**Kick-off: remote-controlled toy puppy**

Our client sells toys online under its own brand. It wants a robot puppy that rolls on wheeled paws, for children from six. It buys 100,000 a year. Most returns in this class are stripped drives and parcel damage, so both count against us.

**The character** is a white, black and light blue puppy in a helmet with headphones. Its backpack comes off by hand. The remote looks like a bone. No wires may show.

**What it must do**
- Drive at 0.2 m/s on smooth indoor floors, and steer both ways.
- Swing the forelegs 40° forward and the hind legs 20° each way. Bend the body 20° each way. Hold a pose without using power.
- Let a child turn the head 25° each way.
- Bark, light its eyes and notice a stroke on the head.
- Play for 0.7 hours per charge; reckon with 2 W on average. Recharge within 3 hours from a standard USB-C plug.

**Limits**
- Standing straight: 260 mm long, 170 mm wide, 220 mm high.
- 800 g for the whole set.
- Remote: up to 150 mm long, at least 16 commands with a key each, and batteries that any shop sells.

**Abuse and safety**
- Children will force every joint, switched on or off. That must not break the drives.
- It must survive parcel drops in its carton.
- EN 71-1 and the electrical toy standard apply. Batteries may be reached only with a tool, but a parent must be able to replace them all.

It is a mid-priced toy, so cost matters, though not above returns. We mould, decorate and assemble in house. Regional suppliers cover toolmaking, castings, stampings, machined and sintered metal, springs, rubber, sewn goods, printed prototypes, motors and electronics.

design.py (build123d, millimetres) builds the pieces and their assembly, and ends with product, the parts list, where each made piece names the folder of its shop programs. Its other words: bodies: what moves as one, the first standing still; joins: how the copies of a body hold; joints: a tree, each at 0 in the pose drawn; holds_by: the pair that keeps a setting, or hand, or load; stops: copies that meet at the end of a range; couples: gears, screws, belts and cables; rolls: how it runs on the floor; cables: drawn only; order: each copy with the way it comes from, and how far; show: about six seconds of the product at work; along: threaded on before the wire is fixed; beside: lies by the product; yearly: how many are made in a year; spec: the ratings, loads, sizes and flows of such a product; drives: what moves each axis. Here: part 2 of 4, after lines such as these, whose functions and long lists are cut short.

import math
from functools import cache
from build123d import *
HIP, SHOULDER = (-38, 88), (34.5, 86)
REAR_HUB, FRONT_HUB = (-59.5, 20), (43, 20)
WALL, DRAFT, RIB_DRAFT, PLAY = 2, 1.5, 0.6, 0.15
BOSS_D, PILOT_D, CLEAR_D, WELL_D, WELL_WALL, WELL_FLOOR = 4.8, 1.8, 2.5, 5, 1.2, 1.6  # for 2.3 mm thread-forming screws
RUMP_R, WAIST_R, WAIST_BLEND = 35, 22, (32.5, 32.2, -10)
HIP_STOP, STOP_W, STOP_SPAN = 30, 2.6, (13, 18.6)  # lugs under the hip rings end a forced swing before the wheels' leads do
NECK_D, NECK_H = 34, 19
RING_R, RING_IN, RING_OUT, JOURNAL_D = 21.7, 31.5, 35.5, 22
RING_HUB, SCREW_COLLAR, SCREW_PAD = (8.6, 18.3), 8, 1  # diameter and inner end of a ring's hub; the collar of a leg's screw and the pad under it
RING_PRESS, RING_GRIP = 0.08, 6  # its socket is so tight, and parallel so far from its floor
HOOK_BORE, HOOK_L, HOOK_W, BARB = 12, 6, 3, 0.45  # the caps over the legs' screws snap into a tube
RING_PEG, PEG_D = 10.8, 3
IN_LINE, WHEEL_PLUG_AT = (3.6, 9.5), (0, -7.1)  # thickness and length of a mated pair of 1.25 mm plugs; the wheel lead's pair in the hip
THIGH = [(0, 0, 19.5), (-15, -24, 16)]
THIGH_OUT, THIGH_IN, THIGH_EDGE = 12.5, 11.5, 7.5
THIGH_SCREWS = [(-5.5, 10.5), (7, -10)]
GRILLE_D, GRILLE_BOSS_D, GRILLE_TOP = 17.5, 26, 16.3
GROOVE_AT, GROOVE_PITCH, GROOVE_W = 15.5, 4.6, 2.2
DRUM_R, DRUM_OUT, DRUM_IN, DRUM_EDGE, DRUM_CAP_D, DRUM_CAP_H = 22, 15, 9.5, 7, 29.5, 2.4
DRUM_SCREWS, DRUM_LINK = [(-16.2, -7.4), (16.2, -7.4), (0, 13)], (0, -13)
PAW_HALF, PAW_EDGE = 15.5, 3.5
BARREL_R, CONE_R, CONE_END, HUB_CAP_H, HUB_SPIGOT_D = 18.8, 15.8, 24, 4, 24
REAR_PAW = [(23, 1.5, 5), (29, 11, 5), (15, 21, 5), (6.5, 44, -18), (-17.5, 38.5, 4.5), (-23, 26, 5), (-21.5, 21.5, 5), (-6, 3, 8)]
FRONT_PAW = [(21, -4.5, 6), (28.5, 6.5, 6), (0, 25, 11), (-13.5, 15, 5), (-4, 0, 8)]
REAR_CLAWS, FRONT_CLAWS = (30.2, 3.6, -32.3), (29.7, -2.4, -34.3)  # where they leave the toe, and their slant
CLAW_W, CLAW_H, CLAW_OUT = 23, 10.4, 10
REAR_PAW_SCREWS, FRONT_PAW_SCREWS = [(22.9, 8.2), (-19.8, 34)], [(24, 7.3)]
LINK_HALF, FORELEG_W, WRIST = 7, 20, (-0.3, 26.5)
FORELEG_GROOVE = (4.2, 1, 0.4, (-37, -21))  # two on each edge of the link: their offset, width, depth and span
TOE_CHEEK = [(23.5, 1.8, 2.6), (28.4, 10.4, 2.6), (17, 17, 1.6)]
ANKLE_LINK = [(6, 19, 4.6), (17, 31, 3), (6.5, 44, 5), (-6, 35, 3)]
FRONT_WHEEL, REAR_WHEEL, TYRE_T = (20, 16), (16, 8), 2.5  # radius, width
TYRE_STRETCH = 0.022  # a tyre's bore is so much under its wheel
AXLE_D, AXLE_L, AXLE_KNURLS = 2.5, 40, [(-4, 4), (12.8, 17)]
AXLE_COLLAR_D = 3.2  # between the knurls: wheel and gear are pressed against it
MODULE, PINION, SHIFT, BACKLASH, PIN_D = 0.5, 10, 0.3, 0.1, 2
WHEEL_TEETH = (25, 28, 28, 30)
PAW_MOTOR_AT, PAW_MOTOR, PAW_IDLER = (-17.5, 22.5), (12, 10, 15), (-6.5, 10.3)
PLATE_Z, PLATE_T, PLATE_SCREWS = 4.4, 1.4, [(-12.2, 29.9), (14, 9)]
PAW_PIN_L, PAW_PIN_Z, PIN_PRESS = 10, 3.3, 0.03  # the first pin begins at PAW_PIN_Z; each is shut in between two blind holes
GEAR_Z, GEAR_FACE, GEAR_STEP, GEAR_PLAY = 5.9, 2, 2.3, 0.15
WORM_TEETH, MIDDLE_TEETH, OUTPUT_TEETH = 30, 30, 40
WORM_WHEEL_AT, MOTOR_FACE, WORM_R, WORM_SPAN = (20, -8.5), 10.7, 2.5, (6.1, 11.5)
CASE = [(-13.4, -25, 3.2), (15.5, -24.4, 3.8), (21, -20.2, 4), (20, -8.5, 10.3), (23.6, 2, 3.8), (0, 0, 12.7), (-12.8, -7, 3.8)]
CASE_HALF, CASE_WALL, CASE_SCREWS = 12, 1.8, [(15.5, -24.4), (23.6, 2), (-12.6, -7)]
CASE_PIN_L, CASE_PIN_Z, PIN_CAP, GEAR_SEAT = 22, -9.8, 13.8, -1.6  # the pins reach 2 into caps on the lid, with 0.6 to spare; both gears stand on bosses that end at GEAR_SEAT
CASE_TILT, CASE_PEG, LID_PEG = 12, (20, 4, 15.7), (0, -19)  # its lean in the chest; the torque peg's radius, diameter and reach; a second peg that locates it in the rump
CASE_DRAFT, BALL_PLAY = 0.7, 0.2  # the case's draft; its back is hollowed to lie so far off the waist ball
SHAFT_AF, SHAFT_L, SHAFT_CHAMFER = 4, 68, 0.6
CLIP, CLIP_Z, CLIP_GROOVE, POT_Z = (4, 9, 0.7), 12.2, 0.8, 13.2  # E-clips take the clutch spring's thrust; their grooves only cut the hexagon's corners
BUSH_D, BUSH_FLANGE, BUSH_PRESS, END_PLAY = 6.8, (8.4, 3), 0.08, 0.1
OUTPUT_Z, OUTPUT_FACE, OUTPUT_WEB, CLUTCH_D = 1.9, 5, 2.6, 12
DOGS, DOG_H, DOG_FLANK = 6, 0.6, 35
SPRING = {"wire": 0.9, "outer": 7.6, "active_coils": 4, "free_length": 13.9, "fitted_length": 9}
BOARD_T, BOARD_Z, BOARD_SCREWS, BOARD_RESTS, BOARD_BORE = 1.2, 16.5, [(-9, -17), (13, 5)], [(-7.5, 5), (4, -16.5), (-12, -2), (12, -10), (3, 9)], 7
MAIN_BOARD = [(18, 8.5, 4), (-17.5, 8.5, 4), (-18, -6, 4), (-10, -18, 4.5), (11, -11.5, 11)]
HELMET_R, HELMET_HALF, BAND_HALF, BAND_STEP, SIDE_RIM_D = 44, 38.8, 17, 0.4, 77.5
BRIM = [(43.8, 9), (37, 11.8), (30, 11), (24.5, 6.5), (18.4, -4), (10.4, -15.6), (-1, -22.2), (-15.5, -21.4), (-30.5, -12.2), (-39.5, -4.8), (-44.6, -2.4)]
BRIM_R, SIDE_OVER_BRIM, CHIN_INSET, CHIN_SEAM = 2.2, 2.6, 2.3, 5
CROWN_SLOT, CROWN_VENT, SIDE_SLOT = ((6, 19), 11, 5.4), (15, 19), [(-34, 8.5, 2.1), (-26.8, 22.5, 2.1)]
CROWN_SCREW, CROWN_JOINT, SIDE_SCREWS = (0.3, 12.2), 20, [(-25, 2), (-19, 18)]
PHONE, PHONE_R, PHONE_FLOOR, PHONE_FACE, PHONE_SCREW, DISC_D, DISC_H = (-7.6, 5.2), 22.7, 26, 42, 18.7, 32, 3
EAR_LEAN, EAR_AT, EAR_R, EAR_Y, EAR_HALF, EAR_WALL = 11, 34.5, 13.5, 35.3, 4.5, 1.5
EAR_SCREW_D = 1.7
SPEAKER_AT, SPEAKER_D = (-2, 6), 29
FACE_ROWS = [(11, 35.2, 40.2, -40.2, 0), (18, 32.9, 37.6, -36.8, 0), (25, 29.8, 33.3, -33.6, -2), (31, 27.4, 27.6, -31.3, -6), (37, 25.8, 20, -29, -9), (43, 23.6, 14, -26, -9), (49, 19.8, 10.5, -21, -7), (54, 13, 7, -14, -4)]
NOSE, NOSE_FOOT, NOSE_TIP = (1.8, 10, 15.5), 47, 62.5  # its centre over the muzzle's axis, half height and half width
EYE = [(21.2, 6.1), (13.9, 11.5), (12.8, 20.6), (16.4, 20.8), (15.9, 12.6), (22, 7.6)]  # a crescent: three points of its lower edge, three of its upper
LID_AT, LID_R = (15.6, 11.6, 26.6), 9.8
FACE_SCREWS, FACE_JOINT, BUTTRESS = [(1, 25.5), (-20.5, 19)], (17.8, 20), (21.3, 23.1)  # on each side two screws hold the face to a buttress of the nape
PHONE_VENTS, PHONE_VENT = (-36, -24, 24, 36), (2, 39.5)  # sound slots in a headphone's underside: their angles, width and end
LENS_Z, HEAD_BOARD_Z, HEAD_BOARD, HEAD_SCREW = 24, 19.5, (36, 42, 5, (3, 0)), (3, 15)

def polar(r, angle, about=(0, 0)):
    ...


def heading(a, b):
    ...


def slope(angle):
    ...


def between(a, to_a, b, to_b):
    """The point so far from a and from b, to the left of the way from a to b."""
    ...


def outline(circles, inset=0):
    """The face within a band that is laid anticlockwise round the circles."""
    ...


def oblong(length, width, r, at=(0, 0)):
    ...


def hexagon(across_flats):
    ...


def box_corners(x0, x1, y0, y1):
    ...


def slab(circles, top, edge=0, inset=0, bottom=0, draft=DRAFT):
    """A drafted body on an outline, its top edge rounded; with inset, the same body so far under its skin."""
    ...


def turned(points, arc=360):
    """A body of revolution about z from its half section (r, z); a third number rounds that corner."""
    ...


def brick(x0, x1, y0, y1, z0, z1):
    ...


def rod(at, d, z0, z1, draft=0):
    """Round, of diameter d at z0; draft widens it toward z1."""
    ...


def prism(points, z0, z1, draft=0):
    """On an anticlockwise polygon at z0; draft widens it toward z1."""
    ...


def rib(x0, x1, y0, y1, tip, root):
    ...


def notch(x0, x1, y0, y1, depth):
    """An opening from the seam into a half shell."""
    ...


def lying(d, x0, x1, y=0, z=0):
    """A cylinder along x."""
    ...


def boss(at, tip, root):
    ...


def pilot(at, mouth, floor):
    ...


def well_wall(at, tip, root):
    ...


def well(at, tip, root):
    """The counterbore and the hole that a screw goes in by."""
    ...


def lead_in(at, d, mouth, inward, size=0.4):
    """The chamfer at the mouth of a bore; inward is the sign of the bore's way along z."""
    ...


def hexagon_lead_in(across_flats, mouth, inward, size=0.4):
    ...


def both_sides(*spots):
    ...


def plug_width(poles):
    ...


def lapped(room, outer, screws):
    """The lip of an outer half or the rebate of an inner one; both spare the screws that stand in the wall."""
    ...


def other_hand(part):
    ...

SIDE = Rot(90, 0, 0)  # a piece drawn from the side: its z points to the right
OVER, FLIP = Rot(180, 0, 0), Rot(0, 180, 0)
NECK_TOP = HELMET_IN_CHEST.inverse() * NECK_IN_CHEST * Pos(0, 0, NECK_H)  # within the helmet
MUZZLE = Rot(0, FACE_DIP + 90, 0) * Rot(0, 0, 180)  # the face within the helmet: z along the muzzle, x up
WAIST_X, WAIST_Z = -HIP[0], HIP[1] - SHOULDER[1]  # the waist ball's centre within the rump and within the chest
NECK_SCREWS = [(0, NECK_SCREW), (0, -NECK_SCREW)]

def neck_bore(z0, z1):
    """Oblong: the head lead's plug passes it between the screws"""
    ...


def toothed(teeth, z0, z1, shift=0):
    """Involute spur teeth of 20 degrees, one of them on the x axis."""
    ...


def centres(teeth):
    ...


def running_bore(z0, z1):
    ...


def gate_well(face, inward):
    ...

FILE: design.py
def paw_gear(teeth):
    with BuildPart() as gear:
        add(toothed(teeth, 0, GEAR_FACE, -SHIFT))
        add(toothed(PINION, GEAR_FACE, GEAR_FACE + GEAR_STEP, SHIFT))
        add([running_bore(0, GEAR_FACE + GEAR_STEP), gate_well(0, 1)], mode=Mode.SUBTRACT)
    return gear.part


def make_gear_25():
    return paw_gear(WHEEL_TEETH[0])


def make_gear_28():
    return paw_gear(WHEEL_TEETH[1])


def make_axle_gear():
    with BuildPart() as gear:
        add(toothed(WHEEL_TEETH[3], 0, GEAR_FACE, -SHIFT))
        add(rod((0, 0), 6, GEAR_FACE, GEAR_FACE + 2.2))
        add([rod((0, 0), AXLE_D - 0.05, 0, 5), lead_in((0, 0), AXLE_D - 0.05, 0, 1, 0.2), gate_well(0, 1)], mode=Mode.SUBTRACT)
    return gear.part


CASE_ROOM = CASE_HALF - CASE_WALL
MIDDLE_AT = between((0, 0), centres(OUTPUT_TEETH), WORM_WHEEL_AT, centres(MIDDLE_TEETH))
MOTOR_Y = WORM_WHEEL_AT[1] - WORM_TEETH * MODULE / 2 - WORM_R
MOTOR_TAGS = (MOTOR_FACE - 21.5, MOTOR_Y)
TOP_WHEEL = (OUTPUT_Z + OUTPUT_FACE + 0.5, CASE_ROOM - 0.1)
GEAR_FOOT = GEAR_SEAT + 0.1


def make_worm_wheel():
    with BuildPart() as gear:
        add(toothed(WORM_TEETH, GEAR_FOOT, -GEAR_FOOT))
        add(rod((0, 0), 6.3, TOP_WHEEL[0] - 0.5, -GEAR_FOOT, 1))
        add(toothed(PINION, TOP_WHEEL[0] - 0.5, TOP_WHEEL[1], SHIFT))
        add([running_bore(4, GEAR_FOOT), running_bore(4, TOP_WHEEL[1])], mode=Mode.SUBTRACT)
    return gear.part


def make_middle_gear():
    """Its sleeve reaches past the worm wheel to the case's boss; at the ends of their float the two gears stay 0.3 apart."""
    with BuildPart() as gear:
        add(toothed(MIDDLE_TEETH, *TOP_WHEEL, -SHIFT))
        add(toothed(PINION, OUTPUT_Z + 0.1, TOP_WHEEL[0], SHIFT))
        add(rod((0, 0), 3.76, OUTPUT_Z + 0.1, GEAR_FOOT, -1))
        add([running_bore(2, GEAR_FOOT), running_bore(2, TOP_WHEEL[1]), gate_well(TOP_WHEEL[1], -1)], mode=Mode.SUBTRACT)
    return gear.part


def dogs(grow=0):
    """The clutch's teeth. Greased, and pressed with 26 N, they begin to lift at 0.27 N m and jump at 0.3."""
    return [Rot(0, 0, k * 360 / DOGS) * prism(box_corners(3.5 - grow, 5.6 + grow, -1.3 - grow, 1.3 + grow), 0, -DOG_H - grow, -DOG_FLANK) for k in range(DOGS)]


def make_output_gear():
    """It is loose on the shaft: the spring presses it against the clutch, and an overload pushes it back along its pinion."""
    with BuildPart() as gear:
        add(toothed(OUTPUT_TEETH, 0, OUTPUT_FACE, -SHIFT))
        add(rod((0, 0), 15.4, OUTPUT_WEB, OUTPUT_FACE), mode=Mode.SUBTRACT)
        add(rod((0, 0), 4.8, 0, OUTPUT_FACE, RIB_DRAFT), mode=Mode.SUBTRACT)
        add([Pos(0, 0, OUTPUT_WEB) * dog for dog in dogs(0.04)], mode=Mode.SUBTRACT)
    return gear.part


def hexagon_bush(shoulder, *additions):
    """It runs in the case, and is pressed on the shaft until its end meets the edge of a groove, whose E-clip then takes the spring's thrust."""
    r, end = BUSH_FLANGE[0] / 2, shoulder + CLIP_Z - CASE_ROOM + END_PLAY
    with BuildPart() as bush:
        add([turned([(0, 0), (r, 0), (r - 0.06, shoulder), (BUSH_D / 2, shoulder), (BUSH_D / 2, end - 0.3), (BUSH_D / 2 - 0.3, end), (0, end)]), *additions])
        add([prism(hexagon(SHAFT_AF - BUSH_PRESS), 0, shoulder), hexagon_lead_in(SHAFT_AF - BUSH_PRESS, 0, 1)], mode=Mode.SUBTRACT)
        add(prism(hexagon(SHAFT_AF + 0.1), shoulder, shoulder + 3), mode=Mode.SUBTRACT)
    return bush.part


def make_clutch():
    return hexagon_bush(CASE_ROOM - END_PLAY - OUTPUT_Z - OUTPUT_WEB, rod((0, 0), CLUTCH_D, 0, OUTPUT_FACE - OUTPUT_WEB), *dogs())


def make_shaft_bush():
    return hexagon_bush(BUSH_FLANGE[1])


SHAFT_TAP = {"d": 2, "pitch": 0.4, "drill": 1.6, "depth": 6.5, "drilled": 8.5}


def make_leg_shaft():
    with BuildPart() as shaft:
        with BuildSketch():
            Polygon(*hexagon(SHAFT_AF), align=None)
        extrude(amount=SHAFT_L / 2, both=True)
        for end in (Location(), OVER):
            top, tip, r = SHAFT_L / 2, SHAFT_TAP["drill"] / 2, SHAFT_AF / math.sqrt(3)
            add(end * turned([(r - SHAFT_CHAMFER, top), (r + 0.5, top - SHAFT_CHAMFER - 0.5), (r + 0.5, top)]), mode=Mode.SUBTRACT)
            add(end * turned(box_corners(CLIP[0] / 2 - 0.02, r + 0.5, CLIP_Z, CLIP_Z + CLIP_GROOVE)), mode=Mode.SUBTRACT)
            add(end * turned([(0, top), (0, top - SHAFT_TAP["drilled"] - tip / slope(59)), (tip, top - SHAFT_TAP["drilled"]), (tip, top - SHAFT_TAP["depth"]), (1, top - SHAFT_TAP["depth"]), (1, top)]), mode=Mode.SUBTRACT)
    return shaft.part


def make_clutch_spring():  # drawn as the tube that its coils fill
    with BuildPart() as spring:
        with BuildSketch():
            Circle(SPRING["outer"] / 2)
            Circle(SPRING["outer"] / 2 - SPRING["wire"], mode=Mode.SUBTRACT)
        extrude(amount=SPRING["fitted_length"])
    return spring.part


@cache
def case_skin(inset=0):
    return slab(CASE, CASE_HALF, 2.6, inset, draft=CASE_DRAFT)


def motor_tail():
    return lying(10.3, -20, -14, MOTOR_Y)


def ball_room():
    """Where the rump's waist ball swings behind the shoulders' gearbox."""
    centre = (Rot(0, 0, -CASE_TILT) * Pos(-SHOULDER[0], WAIST_Z)).position
    return rod((centre.X, centre.Y), 2 * (WAIST_R + BALL_PLAY), 0, CASE_HALF, CASE_DRAFT)


def case_half(lid):
    """The cradle fits a 130 motor: 20 x 15 x 25, with a 6 mm nose and a 10 mm tail."""
    cradle = [rib(MOTOR_FACE + 0.2, MOTOR_FACE + 1.3, -30, MOTOR_Y + 6, 0, 12), rib(-20, -7.5, MOTOR_Y + 7.75, MOTOR_Y + 8.85, 0, 12)]
    with BuildPart() as case:
        add(case_skin())
        add([case_skin(CASE_WALL).cut(*cradle), ball_room()], mode=Mode.SUBTRACT)
        add(rod(polar(CASE_PEG[0], -CASE_TILT), CASE_PEG[1], CASE_PEG[2], CASE_HALF - 1, RIB_DRAFT))
        if lid:
            add(rod(LID_PEG, CASE_PEG[1], CASE_PEG[2], CASE_HALF - 1, RIB_DRAFT))
            for side in (1, -1):  # seat of the potentiometer, over the clip
                add([brick(-4, 4, side * 6.7 - 0.6, side * 6.7 + 0.6, CASE_HALF - 1, POT_Z + 1.5), brick(-4, 4, side * 5.7 - 0.6, side * 5.7 + 0.6, CASE_HALF - 1, POT_Z)])
            add([rod(at, BOSS_D + 0.5, CASE_ROOM, -1, RIB_DRAFT) for at in CASE_SCREWS], mode=Mode.SUBTRACT)
            add([rod(MOTOR_TAGS, 4, 9, 13), *(rod(at, CLEAR_D, 9, 13) for at in CASE_SCREWS)], mode=Mode.SUBTRACT)
            add([rod(at, 4, PIN_CAP, CASE_HALF - 1, RIB_DRAFT) for at in (MIDDLE_AT, WORM_WHEEL_AT)])
            add([rod(at, PIN_D + 0.05, 9, PIN_CAP - 1) + lead_in(at, PIN_D + 0.05, CASE_ROOM, 1, 0.3) for at in (MIDDLE_AT, WORM_WHEEL_AT)], mode=Mode.SUBTRACT)
        else:
            add([rod(at, BOSS_D - 0.2, -CASE_ROOM, CASE_ROOM + 0.5, RIB_DRAFT) for at in CASE_SCREWS])
            add([pilot(at, -CASE_ROOM, 9) for at in CASE_SCREWS], mode=Mode.SUBTRACT)
            add([rod(at, 4.3, -GEAR_SEAT, CASE_ROOM + 0.5, RIB_DRAFT) for at in (MIDDLE_AT, WORM_WHEEL_AT)])
            add([rod(at, PIN_D - PIN_PRESS, 6.8, -CASE_PIN_Z) + rod(at, PIN_D + 0.05, 6.8, 1, 0.55) for at in (MIDDLE_AT, WORM_WHEEL_AT)], mode=Mode.SUBTRACT)
            add([*(boss(at, BOARD_Z, CASE_HALF - 1) for at in BOARD_SCREWS), *(rod(at, 2, BOARD_Z, CASE_HALF - 1, RIB_DRAFT) for at in BOARD_RESTS)])
            add([pilot(at, BOARD_Z, CASE_ROOM + 0.95) for at in BOARD_SCREWS], mode=Mode.SUBTRACT)
        add([rod((0, 0), BUSH_D + 0.2, 9, 13), lying(6.2, MOTOR_FACE, MOTOR_FACE + 2, MOTOR_Y), motor_tail()], mode=Mode.SUBTRACT)
    return case.part


def make_gearbox_lid():
    return case_half(lid=True)


def make_gearbox_case():
    return other_hand(case_half(lid=False))


# ======== Legs ========
RING_PEGS = [(RING_PEG, 0), (-RING_PEG, 0)]
SHAFT_END = SHAFT_L / 2


def make_leg_ring():
    """The hub of a leg: it is pressed on 15 mm of the 4 mm hexagon (2.6 N m before it crushes), runs in the body's bore, and drives the leg by two pegs. Its slot passes the wheel lead's plug."""
    web, (hub_d, hub_end), socket = RING_OUT - 1.7, RING_HUB, hexagon(SHAFT_AF - RING_PRESS)
    with BuildPart() as ring:
        add(turned([(0, RING_OUT), (0, hub_end), (hub_d / 2 - 0.15, hub_end), (hub_d / 2, web), (JOURNAL_D / 2 - 1.4, web), (JOURNAL_D / 2 - 1.3, 27), (JOURNAL_D / 2 - 0.4, 27), (JOURNAL_D / 2 - 0.05, 27.4), (JOURNAL_D / 2, web), (RING_R - 2.3, web), (RING_R - 2.2, RING_IN), (RING_R - 0.4, RING_IN), (RING_R, RING_IN + 1), (RING_R - 0.1, RING_OUT, 2)]))
        add([Pos(*at) * turned([(0, RING_OUT), (PEG_D / 2, RING_OUT), (PEG_D / 2, RING_OUT + 2), (PEG_D / 2 - 0.4, RING_OUT + 2.4), (0, RING_OUT + 2.4)]) for at in RING_PEGS])
        add(rib(-STOP_W / 2, STOP_W / 2, 1.5 - RING_R, 0.5 - JOURNAL_D / 2, RING_IN + 0.2, web + 0.2))  # it meets the hip's stops
        add([prism(socket, SHAFT_END, SHAFT_END - RING_GRIP), prism(socket, SHAFT_END - RING_GRIP, hub_end, 0.51), hexagon_lead_in(SHAFT_AF + 0.1, hub_end, 1, 0.5)], mode=Mode.SUBTRACT)
        add([rod((0, 0), 2.2, SHAFT_END, 37), slab(oblong(plug_width(2) + 0.6, IN_LINE[0] + 0.8, 1, WHEEL_PLUG_AT), 37, bottom=web - 1, draft=0)], mode=Mode.SUBTRACT)
    return ring.part


def screw_seat(face, angles):
    """In the inner half of a leg: a collar round the shaft's screw, with ribs that spread a pull on the paw"""
    tip = face - WALL - 4.5
    return [rod((0, 0), SCREW_COLLAR + 3, tip, face, RIB_DRAFT), *(Rot(0, 0, angle) * rib(5, 20.5, -0.6, 0.6, tip + 0.3, face) for angle in angles)]


def ring_holes(face):
    """In the inner half of a leg: for the shaft's screw and the ring's pegs."""
    return [rod((0, 0), 2.2, face - 4, face + 1), rod((0, 0), SCREW_COLLAR + 0.5, face - WALL - SCREW_PAD, 0, RIB_DRAFT), *(rod(at, PEG_D + 0.1, face - 3, face + 1) for at in RING_PEGS)]


def wheel_plug_room(wall, z0, z1):
    (x, y), half, thick = WHEEL_PLUG_AT, plug_width(2) / 2 + 0.03 + wall, IN_LINE[0] / 2 + 0.03 + wall
    return rib(x - half, x + half, y - thick, y + thick, z0, z1)


def hooks():
    """Two spring hooks under a cap: a finger pushes them in; their barbs are nearly square, so it takes a blade to lever them out."""
    r = HOOK_BORE / 2
    side = [(r - 1.45, 0), (r - 1.37, -HOOK_L - 2.2), (r - 0.25, -HOOK_L - 2.2), (r + BARB, -HOOK_L - 0.7), (r + BARB, -HOOK_L - 0.2), (r - 0.3, -HOOK_L - 0.05), (r - 0.3, 0)]
    return [Rot(0, 0, turn) * SIDE * prism(side, -HOOK_W / 2, HOOK_W / 2) for turn in (0, 180)]


def hook_tube(face):
    return rod((0, 0), HOOK_BORE + 2.5, face - HOOK_L, face - 0.5, RIB_DRAFT)


def hook_bore(face):
    return rod((0, 0), HOOK_BORE - 0.05, face + 0.5, face - HOOK_L - 0.1, 0.52)


def link_slot(circles):
    return slab([(x, y, r + PLAY) for x, y, r in circles], LINK_HALF + PLAY, bottom=-2, draft=RIB_DRAFT)


def moved(circles, by):
    return [(x + by[0], y + by[1], r) for x, y, r in circles]


def screw_posts(screws, link, cover, root):
    """Bosses in an outer half, or the walls of the wells in an inner one; the link's post stops short by half the link's thickness."""
    if cover:
        return [*(well_wall(at, 0, root) for at in screws), well_wall(link, LINK_HALF, root)]
    return [*(boss(at, 0, root) for at in screws), rod(link, BOSS_D + 2, LINK_HALF, root, RIB_DRAFT)]


def link_post(link):
    return rod(link, BOSS_D, -LINK_HALF, LINK_HALF + 1, RIB_DRAFT)


def screw_holes(screws, link, cover, floor):
    if cover:
        return [*(well(at, 0, 30) for at in screws), well(link, LINK_HALF, 30)]
    return [*(pilot(at, 0, floor) for at in screws), pilot(link, -LINK_HALF, min(floor, 11))]


ANKLE_IN_THIGH = moved(ANKLE_LINK, (REAR_HUB[0] - HIP[0], REAR_HUB[1] - HIP[1]))
KNEE = ANKLE_IN_THIGH[2][:2]
THIGH_SLANT = heading(THIGH[0], THIGH[1])


@cache
def thigh_skin(outer, inset=0):
    with BuildPart() as skin:
        add(slab(THIGH, THIGH_OUT if outer else THIGH_IN, THIGH_EDGE, inset))
        if outer:
            add(slab([(0, 0, GRILLE_BOSS_D / 2 + 0.6)], GRILLE_TOP, 1, inset, THIGH_OUT - 4, 12))
    return skin.part


@cache
def thigh_half(outer):
    room, along = thigh_skin(outer, WALL), Rot(0, 0, THIGH_SLANT)
    with BuildPart() as thigh:
        add(thigh_skin(outer))
        if outer:
            add(along * slab(oblong(21, 13.5, 4.5, (16.5, 0)), THIGH_OUT + 1.1, 0.7, bottom=THIGH_OUT - 1.5, draft=10))  # raised pad
            add(Rot(0, 0, 172) * slab(oblong(4, 3.6, 1.2, (11.6, 0)), GRILLE_TOP + 0.7, 0.6, bottom=THIGH_OUT - 2, draft=5))  # catch of the bezel
            bars = [along * slab([(GROOVE_AT + k * GROOVE_PITCH, y, GROOVE_W / 2) for y in (-25, -9.5)], 15, bottom=5, draft=-2) for k in range(3)]
            add([bar - thigh_skin(outer, 0.8) for bar in bars], mode=Mode.SUBTRACT)
        seat = [] if outer else [*screw_seat(THIGH_IN, (20, 70, 160, 212)), wheel_plug_room(1.1, THIGH_IN - 6, THIGH_IN)]
        add(room.cut(*screw_posts(THIGH_SCREWS, KNEE, not outer, 20), *seat), mode=Mode.SUBTRACT)
        add(lapped(room, outer, []), mode=Mode.ADD if outer else Mode.SUBTRACT)
        add(link_slot(ANKLE_IN_THIGH) - rod(KNEE, 12, LINK_HALF, 9), mode=Mode.SUBTRACT)
        if outer:
            add([link_post(KNEE), hook_tube(GRILLE_TOP - 1)])
            add([rod((0, 0), GRILLE_D + 0.2, GRILLE_TOP - 1, 20), hook_bore(GRILLE_TOP - 1)], mode=Mode.SUBTRACT)
        else:
            add([*ring_holes(THIGH_IN), wheel_plug_room(0, THIGH_IN + 1, 2)], mode=Mode.SUBTRACT)
        add(screw_holes(THIGH_SCREWS, KNEE, not outer, 9.5), mode=Mode.SUBTRACT)
    return thigh.part


def make_thigh_outer_right():
    return thigh_half(True)


def make_thigh_outer_left():
    return other_hand(thigh_half(True))


def make_thigh_inner_right():
    return other_hand(thigh_half(False))


def make_thigh_inner_left():
    return thigh_half(False)


def make_grille():
    """Hides the hip's screw."""
    with BuildPart() as grille:
        add(rod((0, 0), GRILLE_D, 0, 1.3))
        add([slab([(x, -half, 0.6), (x, half, 0.6)], 2, bottom=-1, draft=0) for x, half in ((-3.8, 4.5), (0, 6.5), (3.8, 4.5))], mode=Mode.SUBTRACT)
        add(hooks())
    return grille.part


def link(circles, holes):
    """A shallow box, open on one side, with a tube for a post at each end."""
    with BuildPart() as box:
        add(slab(circles, LINK_HALF, 0.6, bottom=-LINK_HALF, draft=RIB_DRAFT))
        add(slab(circles, LINK_HALF, 0, 1.5, -LINK_HALF, RIB_DRAFT).cut(*(rod(at, 7.8, -LINK_HALF, 9, RIB_DRAFT) for at in holes)), mode=Mode.SUBTRACT)
        add([rod(at, BOSS_D + 0.35, 0, z, RIB_DRAFT) for at in holes for z in (-9, 9)], mode=Mode.SUBTRACT)
    return box.part


ANKLE_HOLES = [ANKLE_LINK[0][:2], ANKLE_LINK[2][:2]]


def ankle_wire_ways():
    return [Pos(x, y) * Rot(0, 0, turn) * rib(-2.2, 2.2, -1.6, 1.6, 1.5, -LINK_HALF - 1) for x, y, turn in ((-2.6, 25.6, 32), (-1.6, 41.8, -50))]


def make_ankle_link():
    with BuildPart() as ankle:
        add(link(ANKLE_LINK, ANKLE_HOLES))
        add(ankle_wire_ways(), mode=Mode.SUBTRACT)
    return ankle.part


WRIST_AT = (FRONT_HUB[0] + WRIST[0], FRONT_HUB[1] + WRIST[1])
FORELEG_SLANT = heading(SHOULDER, WRIST_AT) + 90
FORELEG_L = math.dist(SHOULDER, WRIST_AT)
FORELEG = oblong(FORELEG_W, FORELEG_L + DRUM_LINK[1] + 9.4, 2, (0, (DRUM_LINK[1] - FORELEG_L) / 2))  # hanging from the shoulder
FORELEG_HOLES = [DRUM_LINK, (0, -FORELEG_L)]
FORELEG_IN_PAW = Pos(SHOULDER[0] - FRONT_HUB[0], SHOULDER[1] - FRONT_HUB[1]) * Rot(0, 0, FORELEG_SLANT)


def foreleg_grooves():
    offset, width, depth, span = FORELEG_GROOVE
    grooves = [Rot(0, 90, 0) * rib(z - width / 2, z + width / 2, *span, FORELEG_W / 2 - depth - 0.07, FORELEG_W) for z in (offset, -offset)]
    return [*grooves, *(FLIP * groove for groove in grooves)]


def make_foreleg_link():
    with BuildPart() as foreleg:
        add(link(FORELEG, FORELEG_HOLES))
        add(foreleg_grooves(), mode=Mode.SUBTRACT)
    return foreleg.part


@cache
def drum_skin(outer, inset=0):
    return slab([(0, 0, DRUM_R)], DRUM_OUT if outer else DRUM_IN, DRUM_EDGE if outer else 1.2, inset)

def drum_half(outer):
    room = drum_skin(outer, WALL)
    with BuildPart() as drum:
        add(drum_skin(outer))
        add(room.cut(*screw_posts(DRUM_SCREWS, DRUM_LINK, not outer, 20), *([] if outer else screw_seat(DRUM_IN, (-24.5, 35, 145, 204.5)))), mode=Mode.SUBTRACT)
        add(lapped(room, outer, DRUM_SCREWS[:2]), mode=Mode.ADD if outer else Mode.SUBTRACT)
        add(link_slot(FORELEG) - rod(DRUM_LINK, 9, LINK_HALF, 9), mode=Mode.SUBTRACT)
        if outer:
            add([link_post(DRUM_LINK), hook_tube(DRUM_OUT)])
            add(hook_bore(DRUM_OUT), mode=Mode.SUBTRACT)
        else:
            add(ring_holes(DRUM_IN), mode=Mode.SUBTRACT)
        add(screw_holes(DRUM_SCREWS, DRUM_LINK, not outer, 11)[: None if outer else -1], mode=Mode.SUBTRACT)
    return drum.part


def make_drum_outer():
    return drum_half(outer=True)


def make_drum_inner():
    return drum_half(outer=False)


def make_drum_cap():
    """Hides the shoulder's screw."""
    r = DRUM_CAP_D / 2
    with BuildPart() as cap:
        add(turned([(0, 0), (r, 0), (r - 0.2, 0.9), (r - 1.6, DRUM_CAP_H - 0.3, 1.5), (0, DRUM_CAP_H)]))
        add([*hooks(), *(rod((0, side * (HOOK_BORE / 2 - 1.1)), 2, 0, -2.5) for side in (1, -1))])  # and two pegs that centre it
    return cap.part


# ======== Paws ========
REAR_AXLE = (0, REAR_WHEEL[0] - REAR_HUB[1])
PAW_PINS = [between(PAW_MOTOR_AT, centres(WHEEL_TEETH[0]), PAW_IDLER, centres(WHEEL_TEETH[1])), PAW_IDLER, between(PAW_IDLER, centres(WHEEL_TEETH[2]), REAR_AXLE, centres(WHEEL_TEETH[3]))]
PAW_PIN_FEET = [PAW_PIN_Z + k * GEAR_STEP for k in range(3)]
PAW_MOTOR_TURN = 50


@cache
def paw_skin(rear, inset=0):
    """Half a paw, about the centre of its hub cap: the shoe and the barrel round the wheel."""
    with BuildPart() as skin:
        add(slab(REAR_PAW if rear else FRONT_PAW, PAW_HALF, PAW_EDGE, inset))
        add(Rot(0, 0, -90) * turned([(0, 0), (BARREL_R - inset, 0), (BARREL_R - 0.4 - inset, PAW_HALF - 1.8, 8), (CONE_R - inset * 0.75, CONE_END - inset, 1 - inset), (0, CONE_END - inset)]))
        if rear:
            add(slab(oblong(13, 9, 2.4, (-28, 29)), 5.8, 1.2, inset))  # heel tab
    return skin.part


def claw_place(rear):
    x, y, slant = REAR_CLAWS if rear else FRONT_CLAWS
    return Pos(x, y) * Rot(0, 0, slant)


def paw_openings(rear):
    """Where the tyre, the claws and the link pass through a paw."""
    radius, width = REAR_WHEEL if rear else FRONT_WHEEL
    sole = prism([(-22, -25), (18.6, -25), (18.6, -4.2), (15.5, -1.4), (-22, -2.6)], width / 2 + 0.8, -2, RIB_DRAFT)
    tyre = sole if rear else rod((0, 0), 2 * radius + 1.8, width / 2 + 0.8, -2, 1)
    claws = claw_place(rear) * notch(-WALL - 1.45, 6, -CLAW_H / 2 - 0.1, CLAW_H / 2 + 0.1, CLAW_W / 2 + 0.1)
    ankle = link_slot(ANKLE_LINK) + prism([(-10.9, 33.1), (-3, 24.3), (0, 28), (-7, 35.8)], LINK_HALF + PLAY, -2, RIB_DRAFT)
    return [tyre, claws, ankle if rear else FORELEG_IN_PAW * link_slot(FORELEG)]


def paw_trim(rear):
    """The raised details: a buckle on the heel and a cheek beside the claws; a ridge, a strap and a wrist pin on the front paw."""
    if rear:
        buckle = Pos(-15, 24) * Rot(0, 0, -25)
        return [buckle * slab(oblong(13, 8, 1.8), PAW_HALF + 1.2, 0.7, bottom=PAW_HALF - 3, draft=3), *(buckle * slab([(x, -2.4, 0.8), (x, 2.4, 0.8)], PAW_HALF + 2.1, 0.5, bottom=PAW_HALF, draft=2) for x in (-3.6, -1.2)), slab(TOE_CHEEK, PAW_HALF + 1.4, 1, bottom=PAW_HALF - 3, draft=3)]
    instep = Pos(*FRONT_PAW[1][:2]) * Rot(0, 0, -41.4)
    return [instep * slab(oblong(23, 5, 1.8, (-11, 5.4)), 7.6, 1), instep * slab(oblong(8, 9.5, 1.8, (-14, 2.9)), PAW_HALF + 1.3, 1.3), slab([(WRIST[0], WRIST[1] - 2, 2.7)], PAW_HALF + 2, 1, bottom=PAW_HALF - 1, draft=4)]


def paw_screws(rear):
    return (REAR_PAW_SCREWS, ANKLE_LINK[0][:2]) if rear else (FRONT_PAW_SCREWS, WRIST)


@cache
def paw_half(rear, outer):
    room, axle, (screws, link_at) = paw_skin(rear, WALL), REAR_AXLE if rear else (0, 0), paw_screws(rear)
    motor = Pos(*PAW_MOTOR_AT) * Rot(0, 0, -PAW_MOTOR_TURN)
    # Bearing of the axle, screw posts, the claws' backing, and the wheel drive's pin bosses and motor cradle
    posts = [rod(axle, 5.4, AXLE_L / 2 - 2.7, 25, RIB_DRAFT), *screw_posts(screws, link_at, not outer, 20), claw_place(rear) * rib(-WALL - 5, -WALL - 1.5, -0.7, 0.7, CLAW_W / 2 - 1.3, 16)]
    if rear and outer:
        posts += [rod(at, 4, GEAR_Z + GEAR_FACE + (k + 1) * GEAR_STEP + GEAR_PLAY, 25, RIB_DRAFT) for k, at in enumerate(PAW_PINS)]
        posts += [boss(at, PLATE_Z + PLATE_T, 20) for at in PLATE_SCREWS]
    if rear and not outer:
        posts += [motor * slab(oblong(PAW_MOTOR[0] + 2.6, PAW_MOTOR[1] + 2.6, 4), 15, bottom=6, draft=-RIB_DRAFT), motor * rib(-5.5, 5.5, -9, -5.5, 6.2, 15)]
    with BuildPart() as paw:
        add(paw_skin(rear))
        add(paw_trim(rear)[: None if outer else -1])
        add(rod((0, 0), HUB_SPIGOT_D, CONE_END, CONE_END + 1.2) - rod((0, 0), HUB_SPIGOT_D - 2.4, CONE_END, CONE_END + 2))
        add(room.cut(*posts), mode=Mode.SUBTRACT)
        add(lapped(room, outer, screws[1:]), mode=Mode.ADD if outer else Mode.SUBTRACT)
        tyre, claws, slot = paw_openings(rear)
        add([tyre, claws], mode=Mode.SUBTRACT)
        add(slot - rod(link_at, 8, LINK_HALF, 9), mode=Mode.SUBTRACT)
        add(claw_place(rear) * notch(-WALL - 1.45, -WALL, -CLAW_H / 2 + 1, CLAW_H / 2 - 1, CLAW_W / 2 + 1.2), mode=Mode.SUBTRACT)
        add(rod(axle, AXLE_D + 0.2, 16, AXLE_L / 2 + 0.2), mode=Mode.SUBTRACT)
        if outer:
            add(link_post(link_at))
        add(screw_holes(screws, link_at, not outer, 13), mode=Mode.SUBTRACT)
        if rear and outer:
            add([rod(at, PIN_D - PIN_PRESS, foot + PAW_PIN_L, foot + PAW_PIN_L - 3) for at, foot in zip(PAW_PINS, PAW_PIN_FEET)], mode=Mode.SUBTRACT)
            add([pilot(at, PLATE_Z + PLATE_T, 13) for at in PLATE_SCREWS], mode=Mode.SUBTRACT)
        if rear and not outer:
            add(motor * slab(oblong(PAW_MOTOR[0] + 0.3, PAW_MOTOR[1] + 0.3, 3), PAW_MOTOR[2] - PLATE_Z + 1.3, bottom=5, draft=RIB_DRAFT), mode=Mode.SUBTRACT)
            add(motor * notch(-1.5, 1.5, 4, 7.5, PAW_MOTOR[2] - PLATE_Z + 1.3), mode=Mode.SUBTRACT)
    return paw.part


def make_rear_paw_outer_right():
    return paw_half(True, True)


def make_rear_paw_outer_left():
    return other_hand(paw_half(True, True))


def make_rear_paw_inner_right():
    return other_hand(paw_half(True, False))


def make_rear_paw_inner_left():
    return paw_half(True, False)


def make_front_paw_outer_right():
    return paw_half(False, True)


def make_front_paw_outer_left():
    return other_hand(paw_half(False, True))


def make_front_paw_inner_right():
    return other_hand(paw_half(False, False))


def make_front_paw_inner_left():
    return paw_half(False, False)


@cache
def gear_plate():
    """Carries the inner ends of the gear pins, and the motor in a collar; its posts keep each gear at its height."""
    with BuildPart() as plate:
        with BuildSketch():
            add(outline([(*PAW_MOTOR_AT, 5.3), (*PAW_PINS[1], 3.5), (*PAW_PINS[2], 3.5), (*PLATE_SCREWS[1], 3), (*ANKLE_LINK[0][:2], -5.3), (*PLATE_SCREWS[0], 2.6)]))
            with Locations(*PLATE_SCREWS):
                Circle(CLEAR_D / 2, mode=Mode.SUBTRACT)
        extrude(amount=PLATE_T)
        motor, low = Pos(*PAW_MOTOR_AT) * Rot(0, 0, -PAW_MOTOR_TURN), PAW_PIN_Z - PLATE_Z - 1.1
        add([motor * can(PAW_MOTOR[0] + 2.1, PAW_MOTOR[1] + 2.1, low, PLATE_T), slab([(*PAW_PINS[0], 2), (*PAW_MOTOR_AT, 2)], 0, bottom=low, draft=0)])
        add([motor * can(PAW_MOTOR[0] + 0.1, PAW_MOTOR[1] + 0.1, low, 0), rod(PAW_MOTOR_AT, 6.5, 0, PLATE_T)], mode=Mode.SUBTRACT)  # the hole passes the pinion
        for k, (at, foot) in enumerate(zip(PAW_PINS, PAW_PIN_FEET)):
            top = PLATE_T + k * GEAR_STEP
            if k:
                add(rod(at, 3.95, top, PLATE_T, RIB_DRAFT))
            add(rod(at, PIN_D + 0.05, foot - PLATE_Z - 0.1, top), mode=Mode.SUBTRACT)
    return plate.part


def make_gear_plate_right():
    return gear_plate()


def make_gear_plate_left():
    return other_hand(gear_plate())


@cache
def claws_skin(inset=0):
    """Three toes on a block; z is the way they point."""
    toe_r = CLAW_W / 6 + 0.5
    pitch, half = CLAW_W / 2 - toe_r - 0.2, CLAW_H / 2 - toe_r - 0.2
    with BuildPart() as skin:
        add(slab(oblong(CLAW_W, CLAW_H, 1.5), 3, 1, inset, -WALL - 1.3, RIB_DRAFT))
        add([slab([(k * pitch, -half, toe_r), (k * pitch, half, toe_r)], CLAW_OUT, 3.6, inset, 0, 2) for k in (-1, 0, 1)])
    return skin.part


def make_claws():
    with BuildPart() as claws:
        add(claws_skin())
        add(brick(-CLAW_W / 2 - 1.1, CLAW_W / 2 + 1.1, 1.1 - CLAW_H / 2, CLAW_H / 2 - 1.1, -WALL - 1.3, -WALL - 0.1))  # ears behind the paw's wall
        add(claws_skin(1.2), mode=Mode.SUBTRACT)
    return claws.part


def make_hub_cap():
    r = CONE_R - 0.6
    with BuildPart() as cap:
        add(turned([(0, 0), (r, 0), (r - 0.1, 0.9), (r - 4, HUB_CAP_H, 1.5), (0, HUB_CAP_H)]))
        add(turned([(0, 0.5), (r - 0.5, 0.5), (r - 0.7, 3), (r - 3.4, HUB_CAP_H + 1.7, 1), (0, HUB_CAP_H + 1.7)]) & prism(box_corners(-20, 20, -4.2, 4.2), 0, 7, -8))  # the bar across it
        add(turned([(0, HUB_CAP_H - 1.3), (6.8, HUB_CAP_H - 1.3), (8.2, 7), (0, 7)]), mode=Mode.SUBTRACT)
        add(slab(oblong(15, 3.4, 0.6), HUB_CAP_H - 0.2, 0.4, bottom=HUB_CAP_H - 1.4, draft=8))  # the ridge in its dish
        add(turned([(0, 0), (HUB_SPIGOT_D / 2 + 0.05, 0), (HUB_SPIGOT_D / 2 + 0.05, 1.3), (0, 1.3)]), mode=Mode.SUBTRACT)
    return cap.part


def wheel(radius, width):
    rim, half = radius - TYRE_T, width / 2
    with BuildPart() as disc:
        side = [(2.7, 4), (2.8, 1), (rim - 1.7, 1), (rim - 1.5, half), (rim - 0.4, half), (rim - 0.1, half - 0.4)]
        add(turned([(AXLE_D / 2 - 0.02, 4), *side, (rim, 0), *((r, -z) for r, z in reversed(side)), (AXLE_D / 2 - 0.02, -4)]))
    return disc.part


def tyre(radius, width):
    bore, half = (radius - TYRE_T) * (1 - TYRE_STRETCH), width / 2
    with BuildPart() as band:
        add(turned([(bore, 0), (bore - 0.1, -half), (radius - 0.15, -half, 1.5), (radius, 0), (radius - 0.15, half, 1.5), (bore - 0.1, half)]))
    return band.part


def make_front_wheel():
    return wheel(*FRONT_WHEEL)


def make_rear_wheel():
    return wheel(*REAR_WHEEL)


def make_front_tyre():
    return tyre(*FRONT_WHEEL)


def make_rear_tyre():
    return tyre(*REAR_WHEEL)


AXLE_COLLAR = [(AXLE_D / 2, AXLE_KNURLS[0][1]), (AXLE_COLLAR_D / 2, AXLE_KNURLS[0][1]), (AXLE_COLLAR_D / 2, AXLE_KNURLS[1][0]), (AXLE_D / 2, AXLE_KNURLS[1][0])]
AXLE_PROFILE = [(0, -AXLE_L / 2), (AXLE_D / 2 - 0.3, -AXLE_L / 2), (AXLE_D / 2, 0.3 - AXLE_L / 2), *AXLE_COLLAR, (AXLE_D / 2, AXLE_L / 2 - 0.3), (AXLE_D / 2 - 0.3, AXLE_L / 2), (0, AXLE_L / 2)]


def make_axle():  # knurled under the wheel and the gear, but drawn smooth
    with BuildPart() as axle:
        add(turned(AXLE_PROFILE))
    return axle.part


# ======== Head ========
@cache
def helmet_skin(inset=0):
    """A ball that is flattened at the ears, drawn from the side."""
    with BuildPart() as skin:
        with BuildSketch(Plane.XZ):
            Ellipse(HELMET_R - inset, HELMET_HALF - inset)
            split(bisect_by=Plane.YZ)
        revolve(axis=Axis.Z)
    return Rot(0, 0, -75) * skin.part


def band(grow=0):
    """The room of the black band between the blue sides; it narrows toward the top."""
    low, high = (BAND_HALF + grow + rise * slope(RIB_DRAFT) for rise in (80, -40))
    return Rot(0, 90, 0) * prism([(-low, -60), (low, -60), (high, 60), (-high, 60)], -70, 70)


def brim_line():
    return Edge.make_spline([(BRIM[0][0] + 25, BRIM[0][1] - 11), *BRIM, (BRIM[-1][0] - 25, BRIM[-1][1] + 10)])


@cache
def under_brim(lift=0, lean=0):
    """All that lies under the brim's line, drawn from the side; lean lets its roof sink toward positive z."""
    line, ends = brim_line(), []
    for z in (-70, 70):
        points = [line @ (k / 40) + (line % (k / 40)).rotate(Axis.Z, -90) * (lift - z * slope(lean)) + Vector(0, 0, z) for k in range(41)]
        skirt = Wire.make_polygon([points[-1], (points[-1].X, -80, z), (points[0].X, -80, z), points[0]], close=False)
        ends.append(Wire([Edge.make_spline(points, parameters=list(range(41))), *skirt.edges()]))
    return Solid.make_loft(ends, ruled=True) if lean else Solid.extrude(Face(ends[0]), (0, 0, 140))


@cache
def brim_bead():
    """Half the helmet's rolled edge, on the side where z is positive."""
    line, r, half = brim_line(), HELMET_R + 0.7, HELMET_HALF + 0.7
    inside = [k / 2000 for k in range(2001) if (line @ (k / 2000)).length < r]
    spots = [line @ (inside[0] + (inside[-1] - inside[0]) * (1 - math.cos(math.pi * k / 20)) / 2) for k in range(21)]
    path = [Vector(p.X, p.Y, half * math.sqrt(1 - (p.length / r) ** 2) if 0 < k < 20 else 0) for k, p in enumerate(spots)]
    ways = [Vector(0, 0, 1), *((b - a).normalized() for a, b in zip(path, path[2:])), Vector(0, 0, -1)]
    outward = [p + Vector(0, 10, 0) for p in path]
    return Solid.make_loft([Wire.make_circle(BRIM_R, Plane(origin=p, x_dir=out - way * out.dot(way), z_dir=way)) for p, way, out in zip(path, ways, outward)])


CROWN_SCREWS = [(CROWN_SCREW[0], side * CROWN_SCREW[1]) for side in (1, -1)]


def crown_slots(grow=0, draft=-3):
    (back, front), y, width = CROWN_SLOT
    return [slab([(x, side * y, width / 2 + grow) for x in (back, front)], 48, bottom=30, draft=draft) for side in (1, -1)]


def make_helmet_crown():
    """The black band with the brim all round; z is up."""
    skin = lambda inset=0: SIDE * helmet_skin(inset)
    with BuildPart() as crown:
        add(skin())
        add(SIDE * band(), mode=Mode.INTERSECT)
        add([skin(WALL), SIDE * under_brim()], mode=Mode.SUBTRACT)
        add(Solid.make_loft([Wire.make_ellipse(HELMET_R - WALL + grow, HELMET_HALF - WALL + grow, Plane.XY.offset(z)) for z, grow in ((2, 0.04), (-8, 0.2))]), mode=Mode.SUBTRACT)  # draft behind the ball's widest line
        add([SIDE * brim_bead(), SIDE * other_hand(brim_bead())])
        add([(wall & skin(1.6)) - skin(4) for wall in crown_slots(1.5, -1)])
        add([slot - skin(2.8) for slot in crown_slots(-0.4)], mode=Mode.SUBTRACT)
        add(slab([(x, 0, 0.8) for x in CROWN_VENT], 48, bottom=30, draft=0), mode=Mode.SUBTRACT)
        add([boss(at, CROWN_JOINT, 45) & skin(1.6) for at in CROWN_SCREWS])
        add([pilot(at, CROWN_JOINT, 38) for at in CROWN_SCREWS], mode=Mode.SUBTRACT)
    return crown.part


PHONE_SCREWS = [polar(PHONE_SCREW, EAR_LEAN + side * 90, PHONE) for side in (1, -1)]
PHONE_JOINT = EAR_Y - 0.5


def phone_pocket(grow=0):
    return rod(PHONE, 2 * (PHONE_R + PLAY + grow), PHONE_FLOOR - grow, 45, 1)


def side_slot(grow=0):
    return slab([(x, y, r + grow) for x, y, r in SIDE_SLOT], 36, bottom=BAND_HALF + 2.2 - 2 * grow, draft=-1)


@cache
def helmet_side(cover):
    """Behind the headphone's seat lie the speaker's ring and the posts that tie the two sides."""
    ring = rod(SPEAKER_AT, SPEAKER_D + 2.6, PHONE_FLOOR - WALL - 2.5, PHONE_FLOOR - 1) - rod(SPEAKER_AT, SPEAKER_D + 0.3, 10, PHONE_FLOOR - WALL)
    lip_ring = turned([(35.8, BAND_HALF - 1.6), (36.85, BAND_HALF - 1.6), (36.9, BAND_HALF + 2.3), (35.7, BAND_HALF + 2.3)])
    with BuildPart() as side:
        add(helmet_skin(BAND_STEP) & Rot(0, 0, -75) * rod((0, 0), SIDE_RIM_D, 10, 60))
        add(phone_pocket(), mode=Mode.SUBTRACT)
        add(helmet_skin(BAND_STEP + WALL).cut(phone_pocket(WALL), side_slot(1.3)), mode=Mode.SUBTRACT)
        add(band(0.1), mode=Mode.SUBTRACT)
        add(Rot(0, 0, -75) * lip_ring - under_brim(5, 1))
        add(under_brim(SIDE_OVER_BRIM, RIB_DRAFT), mode=Mode.SUBTRACT)
        add(side_slot(), mode=Mode.SUBTRACT)
        add(ring)
        add([rod(polar(7, 60 * k, SPEAKER_AT), 3, 20, 30) for k in range(6)], mode=Mode.SUBTRACT)
        add([boss(at, PHONE_JOINT, PHONE_FLOOR - 1) for at in PHONE_SCREWS])
        add(rod(PHONE_SCREWS[0], 7, EAR_Y - EAR_HALF - 0.1, PHONE_FLOOR - 1, RIB_DRAFT))
        add([pilot(at, PHONE_JOINT, PHONE_FLOOR - 0.8) for at in PHONE_SCREWS], mode=Mode.SUBTRACT)
        if cover:
            add([well_wall(at, -5, PHONE_FLOOR - 1) for at in SIDE_SCREWS])
            add([well(at, -5, 30) for at in SIDE_SCREWS], mode=Mode.SUBTRACT)
        else:
            add([boss(at, 5, PHONE_FLOOR - 1) for at in SIDE_SCREWS])
            add([pilot(at, 5, 23) for at in SIDE_SCREWS], mode=Mode.SUBTRACT)
    return side.part


def make_helmet_side_right():
    return helmet_side(cover=True)


def make_helmet_side_left():
    return other_hand(helmet_side(cover=False))


def before_seam(gap=0):
    """All that lies on the face's side of its seam with the nape; z is up."""
    return Pos(CHIN_SEAM - gap, 0, -30) * Rot(0, -3, 0) * brick(0, 100, -70, 70, -60, 110)


def neck_pocket(grow=0):
    seat = [NECK_TOP * Pos(-0.7, 0, grow) * Wire.make_circle(NECK_D / 2 + 1 + grow + flare) for flare in (0, 1)]
    return Solid.make_loft([seat[0], Pos(0, 0, -35) * seat[1]], ruled=True)


def on_muzzle(up, along):
    """A point of the face, as x and z of the helmet."""
    point = (MUZZLE * Pos(up, 0, along)).position
    return point.X, point.Z


def buttress_parts(front):
    """The web and the two pads of the left buttress, as far forward along the muzzle as front: each with its side view and its span across."""
    (top, top_y), (low, low_y) = FACE_SCREWS
    back, foot = FACE_JOINT[0], on_muzzle(-24.4, front)
    web = [(-14, -42), (foot[0] + 0.4, -42), foot, on_muzzle(top + 4.8, front), on_muzzle(top + 4.8, back - 0.3), on_muzzle(top - 4, back - 3)]
    upper = [on_muzzle(up, along) for up, along in ((top - 4.5, front), (top + 4.5, front), (top + 4.5, back), (top - 4.5, back))]
    lower = [on_muzzle(-36, back), (foot[0] + 0.4, -42), foot, on_muzzle(low + 3.4, front), on_muzzle(low + 3.4, back)]
    return [(web, BUTTRESS), (upper, (BUTTRESS[0] + 0.5, top_y + 2.8)), (lower, (low_y - 2.8, BUTTRESS[1] - 0.5))]


def buttress():
    blocks = [SIDE * prism(side, -35, -10) & prism(box_corners(-30, 40, y0 + 0.2, y1 - 0.2), 0, -45, RIB_DRAFT) for side, (y0, y1) in buttress_parts(FACE_JOINT[1])]
    return (blocks[0].fuse(*blocks[1:]) & SIDE * helmet_skin(CHIN_INSET + 0.8)) - (before_seam(0.05) - MUZZLE * face_skin(WALL + 0.2))


def face_screw_holes():
    """Oblong and level, so that the slanted screws pass and one slide makes all four."""
    holes = []
    for up, y in both_sides(*FACE_SCREWS):
        x, z = on_muzzle(up, sum(FACE_JOINT) / 2)
        holes.append(Pos(x, y, z) * Rot(0, 90, 0) * slab([(end * 0.45, 0, CLEAR_D / 2) for end in (-1, 1)], 40, bottom=-4, draft=0) & MUZZLE * brick(-60, 60, -40, 40, FACE_JOINT[0] - 0.1, 90))
    return holes


def make_nape():
    """The back of the head's underside, screwed to the neck, to the crown and to the face; z is up."""
    wells = [well_wall(at, CROWN_JOINT, -45) for at in CROWN_SCREWS]
    wells += [Pos(*at) * Rot(0, 0, heading(at, tuple(NECK_TOP.position))) * rib(2, 5.8, -2.2, 2.2, -26.6, -45) for at in CROWN_SCREWS]  # ties to the neck's seat
    with BuildPart() as nape:
        add(SIDE * helmet_skin(CHIN_INSET) - neck_pocket())
        add(SIDE * helmet_skin(CHIN_INSET + WALL) - neck_pocket(WALL), mode=Mode.SUBTRACT)
        add(brick(-60, 60, -60, 60, -60, 60).cut(SIDE * under_brim(-1.2), neck_pocket(WALL + 0.1) & SIDE * helmet_skin(CHIN_INSET + WALL + 0.4)), mode=Mode.SUBTRACT)
        add(before_seam(), mode=Mode.SUBTRACT)
        add([wall & SIDE * helmet_skin(CHIN_INSET + 0.6) for wall in wells])
        add([well(at, CROWN_JOINT, -45) for at in CROWN_SCREWS], mode=Mode.SUBTRACT)
        left = buttress()
        add([left, left.mirror(Plane.XZ)])
        add(face_screw_holes(), mode=Mode.SUBTRACT)
        for at, hole in (((0, 0), neck_bore(-4, 4)), *((at, rod((0, 0), 3.3, -4, 4)) for at in NECK_SCREWS)):
            add(Pos((NECK_TOP * Pos(*at, 1)).position) * hole, mode=Mode.SUBTRACT)
    return nape.part


def egg(s, half, top, bottom, widest):
    turns = [math.radians(a) for a in range(90, 450, 20)]
    points = [(widest + (top - widest if math.sin(t) > 0 else widest - bottom) * math.sin(t), half * math.cos(t), s) for t in turns]
    return Wire([Edge.make_spline(points, periodic=True, parameters=list(range(len(turns) + 1)))])


@cache
def face_skin(inset=0):
    """Cheeks and muzzle, along z with x up."""
    sections = []
    for k, (s, half, top, bottom, widest) in enumerate(FACE_ROWS):
        a, b = FACE_ROWS[max(k - 1, 0)], FACE_ROWS[min(k + 1, len(FACE_ROWS) - 1)]
        wide, high, low = (math.hypot(1, (b[i] - a[i]) / (b[0] - a[0])) for i in (1, 2, 3))
        sections.append(egg(s, half - inset * wide, top - inset * high, bottom + inset * low, widest))
    skin = Solid.make_loft(sections)
    return skin & brick(-50, 50, -50, 50, 0, FACE_ROWS[-1][0] - inset) if inset else skin


def nose_line(z, size, inset=0):
    x, high, wide = NOSE
    return Wire.make_ellipse(wide * size - inset, high * size - inset, Plane(origin=(x, 0, z), x_dir=(0, 1, 0), z_dir=(0, 0, 1)))


def nose_pocket(grow=0):
    return Solid.make_loft([nose_line(NOSE_FOOT - grow, 1, -PLAY - grow), nose_line(NOSE_TIP, 1.025, -PLAY - grow)], ruled=True)


def eye_slits(grow=0):
    edge = Wire([Edge.make_three_point_arc(*EYE[:3]), Edge.make_line(*EYE[2:4]), Edge.make_three_point_arc(*EYE[3:]), Edge.make_line(EYE[5], EYE[0])])
    slit = extrude(Pos(0, 0, LENS_Z) * Face(edge.offset_2d(grow, Kind.INTERSECTION) if grow else edge), 17, dir=(0, 0, 1), taper=1, mode=Mode.PRIVATE)
    return [slit, slit.mirror(Plane.XZ)]


def eyelids():
    t, y, s = LID_AT
    return [Solid.make_sphere(LID_R, Plane(origin=(t, side * y, s), x_dir=(0, 0, -1), z_dir=(0.6, -0.8 * side, 0))) for side in (1, -1)]


HEAD_SCREWS = [(HEAD_SCREW[0], side * HEAD_SCREW[1]) for side in (1, -1)]


def make_face_shell():
    into_face = MUZZLE.inverse()
    with BuildPart() as face:
        add(face_skin())
        add(eyelids())
        add(nose_pocket(), mode=Mode.SUBTRACT)
        add(face_skin(WALL).cut(nose_pocket(WALL), *(boss(at, LENS_Z, 55) for at in HEAD_SCREWS)), mode=Mode.SUBTRACT)
        add(into_face * before_seam(), mode=Mode.INTERSECT)
        add(into_face * SIDE * under_brim(-1.2), mode=Mode.INTERSECT)
        add([boss(at, FACE_JOINT[1], 45) & face_skin(1.2) for at in both_sides(*FACE_SCREWS)])
        add([pilot(at, FACE_JOINT[1], FACE_JOINT[1] + 7) for at in both_sides(*FACE_SCREWS)], mode=Mode.SUBTRACT)
        add(eye_slits(0.06), mode=Mode.SUBTRACT)
        add([rod((0, 0), CLEAR_D, 40, 50), *(pilot(at, LENS_Z, 41) for at in HEAD_SCREWS)], mode=Mode.SUBTRACT)
    return face.part


def make_eye_lenses():
    """Two tinted light guides that fill the slits under the lids."""
    with BuildPart() as lenses:
        add(slab(oblong(24.4, 43, 5, (10.8, 0)), LENS_Z, bottom=LENS_Z - 1.4, draft=0) - slab(oblong(20, 20, 3, (2, 0)), 30, bottom=20, draft=0))
        add([slit & face_skin(-0.1) for slit in eye_slits()])
        add([rod(at, BOSS_D, HEAD_BOARD_Z, LENS_Z - 1, RIB_DRAFT) for at in HEAD_SCREWS])
        add([rod(at, CLEAR_D, LENS_Z, HEAD_BOARD_Z, RIB_DRAFT) for at in HEAD_SCREWS], mode=Mode.SUBTRACT)
    return lenses.part


def nose_skin(inset=0):
    """A dome on an oval; each row is a share of its height and of its width."""
    rows = [(0, 1), (0.25, 0.985), (0.5, 0.935), (0.7, 0.81), (0.86, 0.6), (0.96, 0.35), (1, 0.1)]
    return Solid.make_loft([nose_line(NOSE_FOOT + up * (NOSE_TIP - NOSE_FOOT - inset), size, inset * size) for up, size in rows])


def make_nose():
    with BuildPart() as nose:
        add(nose_skin())
        add(nose_skin(1.7) - boss((0, 0), NOSE_FOOT, NOSE_TIP), mode=Mode.SUBTRACT)  # screwed from inside
        add(pilot((0, 0), NOSE_FOOT, NOSE_TIP - 2.5), mode=Mode.SUBTRACT)
    return nose.part


EAR = [(0, EAR_AT, EAR_R), (-8.5, 16.5, 3), (8.5, 16.5, 3)]
EAR_ROOT, EAR_JOINT = (0, PHONE_SCREW), 1.2
PHONE_POSTS = [(0, PHONE_SCREW), (0, -PHONE_SCREW)]


def phone_skin(inset=0):
    return slab([(0, 0, PHONE_R)], PHONE_FACE, 2, inset, PHONE_FLOOR, 1)


def ear_slot():
    return slab([(x, y, r + 0.4) for x, y, r in EAR], EAR_Y + EAR_HALF + 0.1, bottom=PHONE_FLOOR - 1, draft=RIB_DRAFT)


def phone_vents():
    return [Rot(0, 0, angle - 90) * rib(PHONE_R - 4, PHONE_R + 2, -PHONE_VENT[0] / 2, PHONE_VENT[0] / 2, PHONE_VENT[1], PHONE_FLOOR - 1) for angle in PHONE_VENTS]


def make_headphone():
    with BuildPart() as phone:
        add(phone_skin())
        add([phone_skin(WALL), ear_slot(), *phone_vents()], mode=Mode.SUBTRACT)
        add(rod(PHONE_POSTS[1], BOSS_D + 0.3, PHONE_JOINT, PHONE_FLOOR, RIB_DRAFT), mode=Mode.SUBTRACT)
        add([rod(at, 6.8, PHONE_JOINT, PHONE_FACE - 1.5, RIB_DRAFT) for at in PHONE_POSTS])
        add([rod(at, 4.6, PHONE_JOINT + WELL_FLOOR, 45, RIB_DRAFT) + rod(at, CLEAR_D, PHONE_JOINT, 40) for at in PHONE_POSTS], mode=Mode.SUBTRACT)
        add(rod((0, 0), DISC_D - 8, 35, 45), mode=Mode.SUBTRACT)
    return phone.part


def make_ear_disc():
    r = DISC_D / 2
    with BuildPart() as disc:
        add(turned([(0, 1.2), (r - 5.3, 1.2), (r - 5.3, -1.7), (r - 4.4, -1.7), (r - 4.05, -1.3), (r - 4.05, 0), (r, 0), (r - 0.1, DISC_H - 0.3, 2.2), (0, DISC_H)]))
    return disc.part


def ear_skin(inset=0):
    return slab(EAR, EAR_HALF, 1.4, inset)


def make_ear_outer():
    with BuildPart() as ear:
        add(ear_skin())
        add(ear_skin(EAR_WALL), mode=Mode.SUBTRACT)
        add(boss((0, EAR_AT), -EAR_JOINT, EAR_HALF - 1))
        add([rod((0, EAR_AT), 0.78 * EAR_SCREW_D, -EAR_JOINT, EAR_HALF - 1, -0.52), rod(EAR_ROOT, 7.2, 0, 5)], mode=Mode.SUBTRACT)
    return ear.part


def make_ear_inner():
    with BuildPart() as ear:
        add(ear_skin())
        add(ear_skin(EAR_WALL) - rod((0, EAR_AT), 7, EAR_JOINT, 5), mode=Mode.SUBTRACT)
        add([rod((0, EAR_AT), 3.9, EAR_JOINT + 1.3, 5), rod((0, EAR_AT), EAR_SCREW_D + 0.2, 0, 5), rod(EAR_ROOT, BOSS_D + 0.3, 1, 5)], mode=Mode.SUBTRACT)
    return ear.part


def make_main_board():
    with BuildPart() as board:
        with BuildSketch():
            add(outline(MAIN_BOARD).mirror(Plane.XZ))
            Circle(BOARD_BORE / 2, mode=Mode.SUBTRACT)
            with Locations(*((x, -y) for x, y in BOARD_SCREWS)):
                Circle(CLEAR_D / 2, mode=Mode.SUBTRACT)
        extrude(amount=BOARD_T, dir=(0, 0, 1))
    return board.part


def make_head_board():
    with BuildPart() as board:
        with BuildSketch():
            add(outline(oblong(*HEAD_BOARD)))
            with Locations(*HEAD_SCREWS):
                Circle(CLEAR_D / 2, mode=Mode.SUBTRACT)
        extrude(amount=BOARD_T)
    return board.part


# ======== Bought parts ========
def tapping_screw(length, d=2.3):  # without its thread
    with BuildPart() as screw:
        add(turned([(0, -length), (0.11 * d, -length), (d / 2, 0.8 * d - length), (d / 2, 0), (0.96 * d, 0), (0.96 * d, 0.48 * d), (0.63 * d, 0.83 * d), (0, 0.83 * d)]))
        with BuildSketch(Plane.XY.offset(0.4 * d)):
            Rectangle(d, 0.5)
            Rectangle(0.5, d)
        extrude(amount=d, mode=Mode.SUBTRACT)
    return screw.part
